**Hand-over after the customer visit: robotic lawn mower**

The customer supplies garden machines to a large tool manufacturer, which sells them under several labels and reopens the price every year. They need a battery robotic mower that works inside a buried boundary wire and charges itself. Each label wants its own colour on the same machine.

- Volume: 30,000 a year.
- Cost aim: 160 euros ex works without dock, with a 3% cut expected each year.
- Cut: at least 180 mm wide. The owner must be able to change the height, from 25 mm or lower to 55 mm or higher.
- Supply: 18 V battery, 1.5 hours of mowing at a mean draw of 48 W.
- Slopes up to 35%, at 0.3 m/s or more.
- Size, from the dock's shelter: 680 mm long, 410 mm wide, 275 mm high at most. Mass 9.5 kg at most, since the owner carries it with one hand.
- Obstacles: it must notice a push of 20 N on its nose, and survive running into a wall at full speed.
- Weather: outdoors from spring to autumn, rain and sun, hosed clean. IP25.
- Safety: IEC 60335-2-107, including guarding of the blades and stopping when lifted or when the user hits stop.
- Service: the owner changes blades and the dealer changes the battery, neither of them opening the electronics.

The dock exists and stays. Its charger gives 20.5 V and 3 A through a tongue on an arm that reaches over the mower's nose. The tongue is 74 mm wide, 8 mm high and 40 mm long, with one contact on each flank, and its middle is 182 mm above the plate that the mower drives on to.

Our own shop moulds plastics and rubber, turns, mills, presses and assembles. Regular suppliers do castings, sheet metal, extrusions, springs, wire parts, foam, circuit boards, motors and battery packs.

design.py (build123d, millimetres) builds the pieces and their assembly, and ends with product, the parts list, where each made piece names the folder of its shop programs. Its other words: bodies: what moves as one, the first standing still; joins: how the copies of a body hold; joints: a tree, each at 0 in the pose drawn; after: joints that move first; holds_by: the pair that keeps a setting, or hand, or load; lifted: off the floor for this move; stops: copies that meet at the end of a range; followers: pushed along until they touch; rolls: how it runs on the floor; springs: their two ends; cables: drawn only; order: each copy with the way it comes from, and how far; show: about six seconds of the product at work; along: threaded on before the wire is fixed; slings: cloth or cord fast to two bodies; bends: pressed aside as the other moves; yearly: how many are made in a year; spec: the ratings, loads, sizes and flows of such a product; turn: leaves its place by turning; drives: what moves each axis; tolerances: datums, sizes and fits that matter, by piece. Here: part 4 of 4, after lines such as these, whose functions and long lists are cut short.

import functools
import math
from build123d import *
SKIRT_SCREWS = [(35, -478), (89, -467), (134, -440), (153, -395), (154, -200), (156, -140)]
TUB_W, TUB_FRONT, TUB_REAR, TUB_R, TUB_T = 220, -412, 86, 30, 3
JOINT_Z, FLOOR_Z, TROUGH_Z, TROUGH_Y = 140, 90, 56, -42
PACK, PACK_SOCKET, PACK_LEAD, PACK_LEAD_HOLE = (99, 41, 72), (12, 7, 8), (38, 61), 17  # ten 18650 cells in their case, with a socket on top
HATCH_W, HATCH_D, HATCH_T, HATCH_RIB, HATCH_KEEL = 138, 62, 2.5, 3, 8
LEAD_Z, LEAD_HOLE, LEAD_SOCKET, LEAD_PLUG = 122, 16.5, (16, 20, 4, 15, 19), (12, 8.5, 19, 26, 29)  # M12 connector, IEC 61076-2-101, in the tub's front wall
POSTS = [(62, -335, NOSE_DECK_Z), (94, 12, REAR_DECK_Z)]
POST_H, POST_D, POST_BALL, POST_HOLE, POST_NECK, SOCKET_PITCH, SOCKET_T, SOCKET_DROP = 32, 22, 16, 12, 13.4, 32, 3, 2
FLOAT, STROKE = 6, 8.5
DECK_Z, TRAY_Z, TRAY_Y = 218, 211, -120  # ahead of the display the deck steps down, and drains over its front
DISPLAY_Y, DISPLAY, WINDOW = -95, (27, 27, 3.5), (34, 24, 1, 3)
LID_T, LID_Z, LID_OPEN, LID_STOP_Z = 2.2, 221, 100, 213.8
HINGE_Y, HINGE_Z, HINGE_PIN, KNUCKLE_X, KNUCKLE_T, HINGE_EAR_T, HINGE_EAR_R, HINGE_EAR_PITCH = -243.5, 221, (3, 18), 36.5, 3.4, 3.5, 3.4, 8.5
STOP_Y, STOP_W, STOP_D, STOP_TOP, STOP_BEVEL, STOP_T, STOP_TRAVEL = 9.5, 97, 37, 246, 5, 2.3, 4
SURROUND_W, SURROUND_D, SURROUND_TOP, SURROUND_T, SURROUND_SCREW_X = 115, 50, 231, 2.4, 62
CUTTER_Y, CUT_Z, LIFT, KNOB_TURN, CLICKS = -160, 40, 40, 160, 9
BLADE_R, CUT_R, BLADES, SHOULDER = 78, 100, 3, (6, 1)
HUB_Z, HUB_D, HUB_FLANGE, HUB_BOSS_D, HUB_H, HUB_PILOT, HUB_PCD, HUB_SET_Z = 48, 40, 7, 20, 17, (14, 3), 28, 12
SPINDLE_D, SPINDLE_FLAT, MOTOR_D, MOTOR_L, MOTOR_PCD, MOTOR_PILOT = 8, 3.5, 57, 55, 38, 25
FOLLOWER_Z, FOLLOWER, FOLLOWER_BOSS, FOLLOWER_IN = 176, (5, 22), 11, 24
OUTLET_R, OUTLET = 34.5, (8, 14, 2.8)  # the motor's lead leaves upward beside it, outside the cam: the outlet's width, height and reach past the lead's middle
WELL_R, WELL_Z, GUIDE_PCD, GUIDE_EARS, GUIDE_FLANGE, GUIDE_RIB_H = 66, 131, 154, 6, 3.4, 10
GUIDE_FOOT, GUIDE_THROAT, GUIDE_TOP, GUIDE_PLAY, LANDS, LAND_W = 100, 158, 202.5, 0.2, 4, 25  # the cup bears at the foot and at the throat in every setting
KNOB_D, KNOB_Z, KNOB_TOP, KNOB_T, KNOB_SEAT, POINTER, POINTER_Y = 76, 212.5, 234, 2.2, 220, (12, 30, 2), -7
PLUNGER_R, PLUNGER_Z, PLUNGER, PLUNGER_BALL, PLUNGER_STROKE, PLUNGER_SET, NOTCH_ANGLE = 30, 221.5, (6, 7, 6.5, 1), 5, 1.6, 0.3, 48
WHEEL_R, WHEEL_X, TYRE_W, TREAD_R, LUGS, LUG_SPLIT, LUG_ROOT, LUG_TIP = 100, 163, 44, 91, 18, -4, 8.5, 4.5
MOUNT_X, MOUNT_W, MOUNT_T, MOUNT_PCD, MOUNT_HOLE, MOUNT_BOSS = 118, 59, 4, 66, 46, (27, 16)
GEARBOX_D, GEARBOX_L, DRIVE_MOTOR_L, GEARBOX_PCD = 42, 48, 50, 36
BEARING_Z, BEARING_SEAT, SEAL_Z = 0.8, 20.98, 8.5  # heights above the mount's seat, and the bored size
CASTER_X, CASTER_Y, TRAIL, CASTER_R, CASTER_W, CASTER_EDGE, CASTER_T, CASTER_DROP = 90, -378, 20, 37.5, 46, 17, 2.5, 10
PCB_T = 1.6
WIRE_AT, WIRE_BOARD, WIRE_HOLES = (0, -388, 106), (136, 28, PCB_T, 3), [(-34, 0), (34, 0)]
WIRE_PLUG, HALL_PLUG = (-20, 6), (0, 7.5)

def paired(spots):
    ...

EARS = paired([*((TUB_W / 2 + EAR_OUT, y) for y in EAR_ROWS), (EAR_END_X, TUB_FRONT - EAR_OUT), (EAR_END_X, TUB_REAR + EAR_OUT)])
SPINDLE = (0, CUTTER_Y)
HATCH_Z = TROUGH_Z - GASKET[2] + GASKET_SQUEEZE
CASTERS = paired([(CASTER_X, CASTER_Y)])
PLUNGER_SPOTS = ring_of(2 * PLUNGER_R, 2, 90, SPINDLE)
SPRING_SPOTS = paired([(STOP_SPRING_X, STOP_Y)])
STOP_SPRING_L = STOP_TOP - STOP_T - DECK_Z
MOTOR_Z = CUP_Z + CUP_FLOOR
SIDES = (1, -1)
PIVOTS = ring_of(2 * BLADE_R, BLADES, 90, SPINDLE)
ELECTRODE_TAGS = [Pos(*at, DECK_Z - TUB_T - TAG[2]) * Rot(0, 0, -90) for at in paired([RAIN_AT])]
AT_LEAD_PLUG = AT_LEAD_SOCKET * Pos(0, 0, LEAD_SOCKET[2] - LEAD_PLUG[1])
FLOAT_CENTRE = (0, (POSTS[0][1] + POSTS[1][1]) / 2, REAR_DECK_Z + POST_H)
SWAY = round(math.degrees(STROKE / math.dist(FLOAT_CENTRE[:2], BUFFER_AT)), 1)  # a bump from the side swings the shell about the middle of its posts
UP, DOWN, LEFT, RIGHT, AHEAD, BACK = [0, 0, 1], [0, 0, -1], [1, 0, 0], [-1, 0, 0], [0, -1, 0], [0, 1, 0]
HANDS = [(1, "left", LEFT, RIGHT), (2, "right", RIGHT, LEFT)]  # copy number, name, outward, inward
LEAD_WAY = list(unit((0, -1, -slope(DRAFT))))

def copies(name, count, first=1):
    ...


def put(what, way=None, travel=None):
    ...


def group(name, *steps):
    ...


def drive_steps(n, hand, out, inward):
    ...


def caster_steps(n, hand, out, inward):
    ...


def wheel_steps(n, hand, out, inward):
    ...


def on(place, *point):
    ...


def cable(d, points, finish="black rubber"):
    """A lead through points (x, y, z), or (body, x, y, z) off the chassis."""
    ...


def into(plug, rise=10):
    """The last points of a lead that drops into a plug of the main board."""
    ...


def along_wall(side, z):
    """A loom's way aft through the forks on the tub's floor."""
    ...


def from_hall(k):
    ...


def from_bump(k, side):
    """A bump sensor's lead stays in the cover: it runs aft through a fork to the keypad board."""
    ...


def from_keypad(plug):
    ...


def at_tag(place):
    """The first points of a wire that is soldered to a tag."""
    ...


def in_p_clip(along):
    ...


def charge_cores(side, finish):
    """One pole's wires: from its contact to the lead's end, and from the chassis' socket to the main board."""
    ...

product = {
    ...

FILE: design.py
    "joins": [  # each sensor's magnet is glued in with its north pole down, and the lid's two so that they attract
        ["Battery pad-1", "Battery-1", "glue"], ["Display-1", "Chassis cover-1", "glue"], ["Display window-1", "Chassis cover-1", "glue"],
        ["Knob pointer-1", "Height knob-1", "glue"], ["Vent-1", "Chassis cover-1", "snap"], ["Keypad mat-1", "Chassis cover-1", "glue"],
        ["Catch magnet-1", "Chassis cover-1", "glue"], ["Catch magnet-2", "Lid-1", "glue"], ["Cam clip-1", "Height cam-1", "snap"], ["Bellows clamp-1", "Bellows-1", "clamp"],
        *[[post, "Chassis cover-1", "snap"] for post in copies("Shell post", 4)],
        *[[insert, "Blade disc-1", "press"] for insert in copies("Blade insert", BLADES)],  # pressed in hot, so that the plastic fills their knurls
        # The bearings' rings are close push fits, shut in between shoulder and gearbox; the tower caps and buffers are stretched on
        *[join for n in (1, 2) for join in (
            [f"Hinge pin-{n}", "Chassis cover-1", "press"], [f"Stop magnet-{n}", "Stop button-1", "glue"], [f"Follower clip-{n}", f"Follower pin-{n}", "snap"],
            [f"Bump magnet-{n}", "Shell-1", "glue"], [f"Bump buffer-{n}", "Chassis cover-1", "press"],
            [f"Bearing outer ring-{n}", f"Motor mount-{n}", "press"], [f"Bearing inner ring-{n}", f"Gearmotor shaft-{n}", "press"], [f"Lip seal-{n}", f"Motor mount-{n}", "press"],
            [f"Cross pin-{n}", f"Gearmotor shaft-{n}", "press"], [f"Tyre-{n}", f"Wheel body-{n}", "overmould"], [f"Wheel cover-{n}", f"Wheel body-{n}", "snap"],
            [f"Upper bush-{n}", "Tub-1", "press"], [f"Lower bush-{n}", "Tub-1", "press"], [f"Caster fork-{n}", f"Caster stem-{n}", "overmould"], [f"Lift magnet-{n}", f"Caster stem-{n}", "glue"],
            [f"Stem clip-{n}", f"Caster stem-{n}", "snap"], [f"Axle clip-{n}", f"Caster axle-{n}", "snap"], [f"Caster axle-{n}", f"Caster fork-{n}", "press"],
            [f"Caster wheel half-{2 * n - 1}", f"Caster wheel half-{2 * n}", "weld"], [f"Plunger body-{n}", "Chassis cover-1", "press"], [f"Tower cap-{n}", "Tub-1", "press"])],
    ],
    "joints": [
        *[{"name": f"{hand} wheel", "type": "hinge", "on": "chassis", "moves": f"{hand} wheel", "at": [out[0] * WHEEL_X, 0, WHEEL_R], "axis": LEFT} for n, hand, out, _ in HANDS],
        {"name": "knob", "type": "hinge", "on": "chassis", "moves": "knob", "at": [*SPINDLE, KNOB_SEAT], "axis": UP, "range": [-KNOB_TURN / 2, KNOB_TURN / 2], "after": {"lid": LID_OPEN}, "holds_by": ["Plunger ball-1", "Height knob-1"]},
        *[{"name": f"detent {k + 1}", "type": "slide", "on": "chassis", "moves": f"detent ball {k + 1}", "at": [*at, PLUNGER_Z], "axis": DOWN, "range": [-PLUNGER_SET, PLUNGER_STROKE - PLUNGER_SET]} for k, at in enumerate(PLUNGER_SPOTS)],
        {"name": "cutting height", "type": "slide", "on": "chassis", "moves": "cutter", "at": [*SPINDLE, FOLLOWER_Z], "axis": UP, "range": [-LIFT / 2, LIFT / 2]},
        {"name": "disc", "type": "hinge", "on": "cutter", "moves": "disc", "at": [*SPINDLE, HUB_Z], "axis": UP},
        *[{"name": f"blade {k + 1}", "type": "hinge", "on": "disc", "moves": f"blade {k + 1}", "at": [*at, CUT_Z], "axis": UP} for k, at in enumerate(PIVOTS)],
        *[{"name": f"{hand} caster", "type": "turn-slide", "on": "chassis", "moves": f"{hand} caster", "at": [*CASTERS[n - 1], FLOOR_Z], "axis": DOWN, "range": {"slide": [0, CASTER_DROP]}, "lifted": True, "holds_by": "load"} for n, hand, *_ in HANDS],
        *[{"name": f"{hand} caster wheel", "type": "hinge", "on": f"{hand} caster", "moves": f"{hand} caster wheel", "at": [CASTERS[n - 1][0], CASTER_Y + TRAIL, CASTER_R], "axis": LEFT} for n, hand, *_ in HANDS],
        # The shell has no slot or pivot: four rubber posts hold it, and let it float in any level direction until its cups have squeezed the rubber buffers
        {"name": "bump", "type": "turn-slide", "on": "chassis", "moves": "shell", "at": list(FLOAT_CENTRE), "axis": BACK, "about": UP, "range": {"slide": [-STROKE, STROKE], "turn": [-SWAY, SWAY]}},
        # Two magnets hold the lid shut, and past upright its weight keeps it on its stop
        {"name": "lid", "type": "hinge", "on": "chassis", "moves": "lid", "at": [0, HINGE_Y, HINGE_Z], "axis": LEFT, "range": [0, LID_OPEN], "holds_by": "hand"},
        # The button also rocks a little when it is struck at one end
        {"name": "stop", "type": "slide", "on": "chassis", "moves": "stop button", "at": [0, STOP_Y, SURROUND_TOP], "axis": DOWN, "range": [0, STOP_TRAVEL]},
    ],
    "drives": [
        *[{"joint": f"{hand} wheel", "by": [f"Gearmotor-{n}", f"Gearmotor shaft-{n}"], "rated": 2.2, "peak": 4.5, "speed": 33 * 6} for n, hand, *_ in HANDS],
        {"joint": "disc", "by": ["Cutter motor-1", "Cutter shaft-1"], "rated": 0.18, "peak": 0.45, "speed": 3100 * 6},
    ],
    "stops": [
        *[{"joint": "knob", "at": side * KNOB_TURN / 2, "between": ["Height knob-1", "Chassis cover-1"]} for side in SIDES],
        *[{"joint": joint, "at": side * end, "between": ["Shell-1", "Chassis cover-1"]} for joint, end in (("bump.slide", STROKE), ("bump.turn", SWAY)) for side in SIDES],
        *[{"joint": "lid", "at": at, "between": ["Lid-1", "Chassis cover-1"]} for at in (0, LID_OPEN)],
        {"joint": "stop", "at": 0, "between": ["Stop button-1", "Stop surround-1"]}, {"joint": "stop", "at": STOP_TRAVEL, "between": ["Stop button-1", "Chassis cover-1"]},
        *[stop for n, hand, *_ in HANDS for stop in ({"joint": f"{hand} caster.slide", "at": 0, "between": [f"Caster fork-{n}", f"Lower bush-{n}"]},
                                                    {"joint": f"{hand} caster.slide", "at": CASTER_DROP, "between": [f"Stem clip-{n}", f"Upper bush-{n}"]})],
    ],
    "followers": [{"joint": "cutting height", "between": ["Follower pin-1", "Height cam-1"], "toward": -1},
                  *[{"joint": f"detent {n}", "between": [f"Plunger ball-{n}", "Height knob-1"], "toward": -1} for n in (1, 2)]],
    "springs": [
        *[{"copy": f"Stop spring-{k + 1}", "from": ["chassis", [*at, DECK_Z]], "to": ["stop button", [*at, DECK_Z + STOP_SPRING_L]]} for k, at in enumerate(SPRING_SPOTS)],
        *[{"copy": f"Shell post-{k + 1}", "from": ["chassis", [x, y, z]], "to": ["shell", [x, y, z + POST_H]]} for k, (x, y, z) in enumerate(paired(POSTS))],
    ],
    "bends": [[buffer, "Shell-1"] for buffer in copies("Bump buffer", 2)],
    "slings": [["Bellows-1", "chassis", "cutter"]],  # a rubber boot: its lip is clamped under the guide, and its collar on the cup
    "rolls": {"along": AHEAD, "wheels": [*[[f"{hand} wheel", f"Tyre-{n}"] for n, hand, *_ in HANDS], *[[f"{hand} caster wheel", *copies("Caster wheel half", 2, 2 * n - 1)] for n, hand, *_ in HANDS]]},
    # Rails: the pack gives 18 V (15 to 20.5), 7 A steadily and 14 A for a second, by the battery lead through a 10 A fuse. The dock's charger gives
    #   20.5 V, 3 A, by the contacts, the charge lead and its plug, through a 4 A fuse, a shunt, a diode and the charge switch; a monitor reads current
    #   and voltage at the shunt, and its alert opens the switch. From the pack comes the motor rail. From the dock, or from the pack behind a latch that the first
    #   key closes, come 12 V for the gates (0.1 A), 5 V for the motors' Hall sensors and the beeper (1 A) and 3.3 V for the logic and the sensors (0.5 A).
    # Motors: each has a bridge of six 60 V MOSFETs with gate driver and shunt, and one lead to a keyed 8-way plug (9 A a pin) with its three
    #   phases and three Hall signals. A wheel motor takes 1.1 A, 2.3 A at peak; the cutter 3.8 A, 9.4 A for a second. They brake by shorted phases.
    # Stop: two channels on the keypad board each read both of the button's magnets, and say run only while both give their field of rest. Either channel,
    #   or a broken or shorted console lead, opens the motor rail. The controller's program, which keeps it open until a restart, is no part of this design.
    # Inputs: the two lift sensors and the boundary coils have their leads in the tub. Display, bump sensors and rain electrodes plug into the keypad
    #   board, so that only the console lead crosses the joint. The pack's thermistor is in the battery lead; tilt sensor and radio sit on the main board.
    # Each lead is drawn as one round cable without its plug's housing
    "cables": [
        *[cable(5, [(side * (MOUNT_X - GEARBOX_L - DRIVE_MOTOR_L), -8, WHEEL_R), (side * 8, -20, 104), (side * 16, -55, 110), (side * 36, -86, 128), (side * 52, -88, 156), *into(plug, 18)])
          for side, plug in ((1, "left drive"), (-1, "right drive"))],
        cable(5, [*(("cutter", 0, CUTTER_Y + OUTLET_R + out, MOTOR_Z + MOTOR_L + rise) for out, rise in ((0, 0), (0, 33), (5.5, 46.5), (17.5, 51))), (-18, -92, 186), (-8, -72, 186), *into("cutter", 20)]),
        cable(5, [(*PACK_LEAD, HATCH_Z + HATCH_RIB + PACK[2] + PACK_SOCKET[2]), (*PACK_LEAD, 148), (22, 73, 163), (-6, 74, 166), (-19, 59, 167), (-4, 44, 167), (28, 43, 168), *into("battery", 12)]),
        cable(5, [on(AT_LEAD_PLUG, LEAD_PLUG[4], 0, LEAD_PLUG[3]), (-46, -440, 126), (-54, -446, 143), (-50, -436, 158), (-44, -420, 168), in_p_clip(-30), in_p_clip(-5), in_p_clip(10)]),
        *charge_cores(1, "red rubber"), *charge_cores(-1, "black rubber"),
        cable(2.5, [*from_hall(0), (68, -355, 118), *along_wall(1, 102), (96, -88, 126), (99, -45, 150), *into("left lift", 12)]),
        cable(2.5, [*from_hall(1), (-68, -355, 118), *along_wall(-1, 105), (-96, -88, 126), (-99, -45, 150), *into("right lift", 12)]),
        *[cable(3, [*from_bump(n - 1, out[0]), *reversed(from_keypad(f"{hand} bump"))]) for n, hand, out, _ in HANDS],
        cable(4, [*[(WIRE_AT[0] + WIRE_PLUG[0], WIRE_AT[1] + WIRE_PLUG[1], WIRE_AT[2] + PCB_T + rise) for rise in (2, 12)], (-45, -355, 120), *along_wall(-1, 100.5), (-94, -95, 108), (-100, -80, 126), (-101, -30, 152), (-95, -5, 162), *into("boundary", 12)], "grey rubber"),
        # The console lead's loop lets the cover stand beside the tub while it is plugged in
        cable(4.5, [*from_keypad("main"), (-14, -18, 183), (8, -34, 178), (34, -28, 175), (44, -4, 173), (32, 20, 171), (6, 24, 169), (-14, 10, 167), (-30, -12, 165),
                    (-54, -14, 164), (-66, 8, 164), (-54, 32, 164), (-38, 42, 162), *into("console", 10)], "grey rubber"),
        cable(2.5, [*from_keypad("display"), (0, -62, 190), (0, -84, 199), (0, DISPLAY_Y + 8, DECK_Z - TUB_T - DISPLAY[2])], "grey rubber"),
        *[cable(1.5, [*at_tag(place), (6 + 2 * side, 26, 200), (14 + side, 14, 188), (22 + side, -2, 186), *reversed(from_keypad("rain"))]) for place, side in zip(ELECTRODE_TAGS, SIDES)],
    ],
    "order": [
        put("Tub-1"), put(copies("Upper bush", 2), UP, 20), put(copies("Lower bush", 2), DOWN, 15),
        *[step for hand in HANDS for step in drive_steps(*hand)],
        put("Bellows-1", UP, 80), put("Cutter guide-1", UP, 45), put(copies("Guide screw", GUIDE_EARS), UP, 30),
        group("cam", put("Height cam-1"), put("Guide cap-1", UP, 35), put("Cam clip-1", RIGHT, 15)),
        group("cutter", put("Motor cup-1"), put("Cutter O-ring-1", UP, 115), put(["Cutter motor-1", "Cutter shaft-1"], UP, 145), put(copies("Cutter motor screw", 4), DOWN, 30), put("Disc hub-1", DOWN, 25), put("Set screw-1", LEFT, 15),
              put("@cam", UP, 40), put("Follower pin-1", LEFT, 25), put("Follower pin-2", RIGHT, 25), put(copies("Follower clip", 2), UP, 15)),
        put("@cutter", UP, 165), put(copies("Cap screw", LANDS), UP, 15), put("Bellows clamp-1", DOWN, 35), put("Blade shield-1", DOWN, 30), put(copies("Shield screw", 4), DOWN, 35),
        *[step for hand in HANDS for step in caster_steps(*hand)],
        put("Boundary board-1", UP, 40), put(copies("Boundary board screw", 2), UP, 45), put("Lead socket-1", LEAD_WAY, 25), put("Lead socket nut-1", [-c for c in LEAD_WAY], 20),
        put(copies("Hall board", 2), UP, 15), put(copies("Hall board screw", 4), UP, 15), put("Main board-1", UP, 15), put(copies("Main board screw", 5), UP, 15), put("Perimeter seal-1", UP, 95),
        group("stop button", put("Stop button-1"), put(copies("Stop magnet", 2), DOWN, 8)),
        group("cover", put("Chassis cover-1"), put("Display window-1", UP, 10), put("Display-1", DOWN, 80), put("Keypad mat-1", DOWN, 85), put("Catch magnet-1", UP, 10),
              *[put([f"Plunger body-{n}", f"Plunger ball-{n}"], UP, 15) for n in (1, 2)],
              put("Keypad board-1", DOWN, 70), put(copies("Keypad screw", 4), DOWN, 80), put(copies("Bump board", 2), DOWN, 35), put(copies("Bump board screw", 4), DOWN, 40),
              put(copies("Electrode seal", 2), UP, 5), put(copies("Electrode washer", 2), UP, 5), put(copies("Rain electrode", 2), UP, 15), put(copies("Electrode tag", 2), DOWN, 80), put(copies("Electrode nut", 2), DOWN, 80),
              put(["Vent-1", *copies("Shell post", 4)], UP, 15), put(copies("Bump buffer", 2), UP, 22),
              put(copies("Stop spring", 2), UP, 20), put("@stop button", UP, 25), put("Stop surround-1", UP, 30), put(copies("Surround screw", 2), UP, 15)),
        put("@cover", UP, 95), put(copies("Cover screw", len(EARS)), UP, 20),
        put("Stem O-ring-1", UP, 14), put("Height knob-1", UP, 12), put("Knob screw-1", UP, 15), put("Knob pointer-1", UP, 5),
        group("lid", put("Lid-1"), put("Catch magnet-2", DOWN, 10)), put("@lid", UP, 20), put("Hinge pin-1", LEFT, 22), put("Hinge pin-2", RIGHT, 22),
        group("battery", put("Battery-1"), put("Battery pad-1", UP, 10)),
        put("@battery", DOWN, 80), put("Battery gasket-1", DOWN, 10), put("Battery cover-1", DOWN, 10), put(copies("Battery screw", 4), DOWN, 15),
        group("disc", put("Blade disc-1"), put(copies("Blade insert", BLADES), DOWN, 10)),
        put("@disc", DOWN, 20), put(copies("Disc screw", 3), DOWN, 20), put(copies("Blade", BLADES), DOWN, 5), put(copies("Blade screw", BLADES), DOWN, 10),
        *[step for hand in HANDS for step in wheel_steps(*hand)],
        group("socket", put("Charging socket-1"), put(copies("Charging contact", 2), BACK, 35), put(copies("Contact tag", 2), BACK, 10), put(copies("Contact screw", 2), BACK, 15),
              put("P-clip-1", BACK, 10), put("P-clip screw-1", BACK, 15)),
        group("shell", put("Shell-1"), put("Top trim-1", UP, 60), put(copies("Trim screw", 7), DOWN, 150), put("@socket", AHEAD, 65), put(copies("Socket screw", 2), DOWN, 130),
              put(copies("Bump magnet", 2), DOWN, 120), put(copies("Post socket", 4), DOWN, 140), put(copies("Post socket screw", 8), DOWN, 145),
              put("Skirt-1", DOWN, 65), put([*copies("Skirt screw", 2 * len(SKIRT_SCREWS)), *copies("Skirt tower screw", 2)], DOWN, 115)),
        put("@shell", UP, 230),
        {"put": ["Lead plug-1"], "path": [[12 * c for c in LEAD_WAY], [0, 0, -110]]},  # from below, between skirt and tub, with the shell on its posts
    ],
    "show": [
        {"move": {"lid": LID_OPEN}, "seconds": 0.7},
        {"move": {"knob": KNOB_TURN / 2}, "seconds": 0.6},
        {"move": {"knob": -KNOB_TURN / 4}, "seconds": 0.7},
        {"move": {"lid": 0}, "seconds": 0.6},
        {"move": {"roll": 600, "disc": 3600}, "seconds": 2, "steady": True},
        {"move": {"bump.slide": FLOAT, "disc": 3960}, "seconds": 0.2},
        {"move": {"roll": 400, "bump.slide": 0, "disc": 5400, "left caster.turn": 180, "right caster.turn": -180}, "seconds": 0.9},
        {"move": {"stop": STOP_TRAVEL}, "seconds": 0.3},
        {"move": {"stop": 0}, "seconds": 0.3},
    ],
    "tolerances": {"Motor mount": {"datums": [[MOUNT_W / 2 - 1, 0, 0]], "features": [{"at": [0, 0, BEARING_Z + 2], "d": BEARING_SEAT, "size": "H8"}]}},
    "spec": {"size": [615, 370, 247], "grams": 8200, "volts": 18, "watts": 48, "run_hours": 1.5, "ip": 25},
}
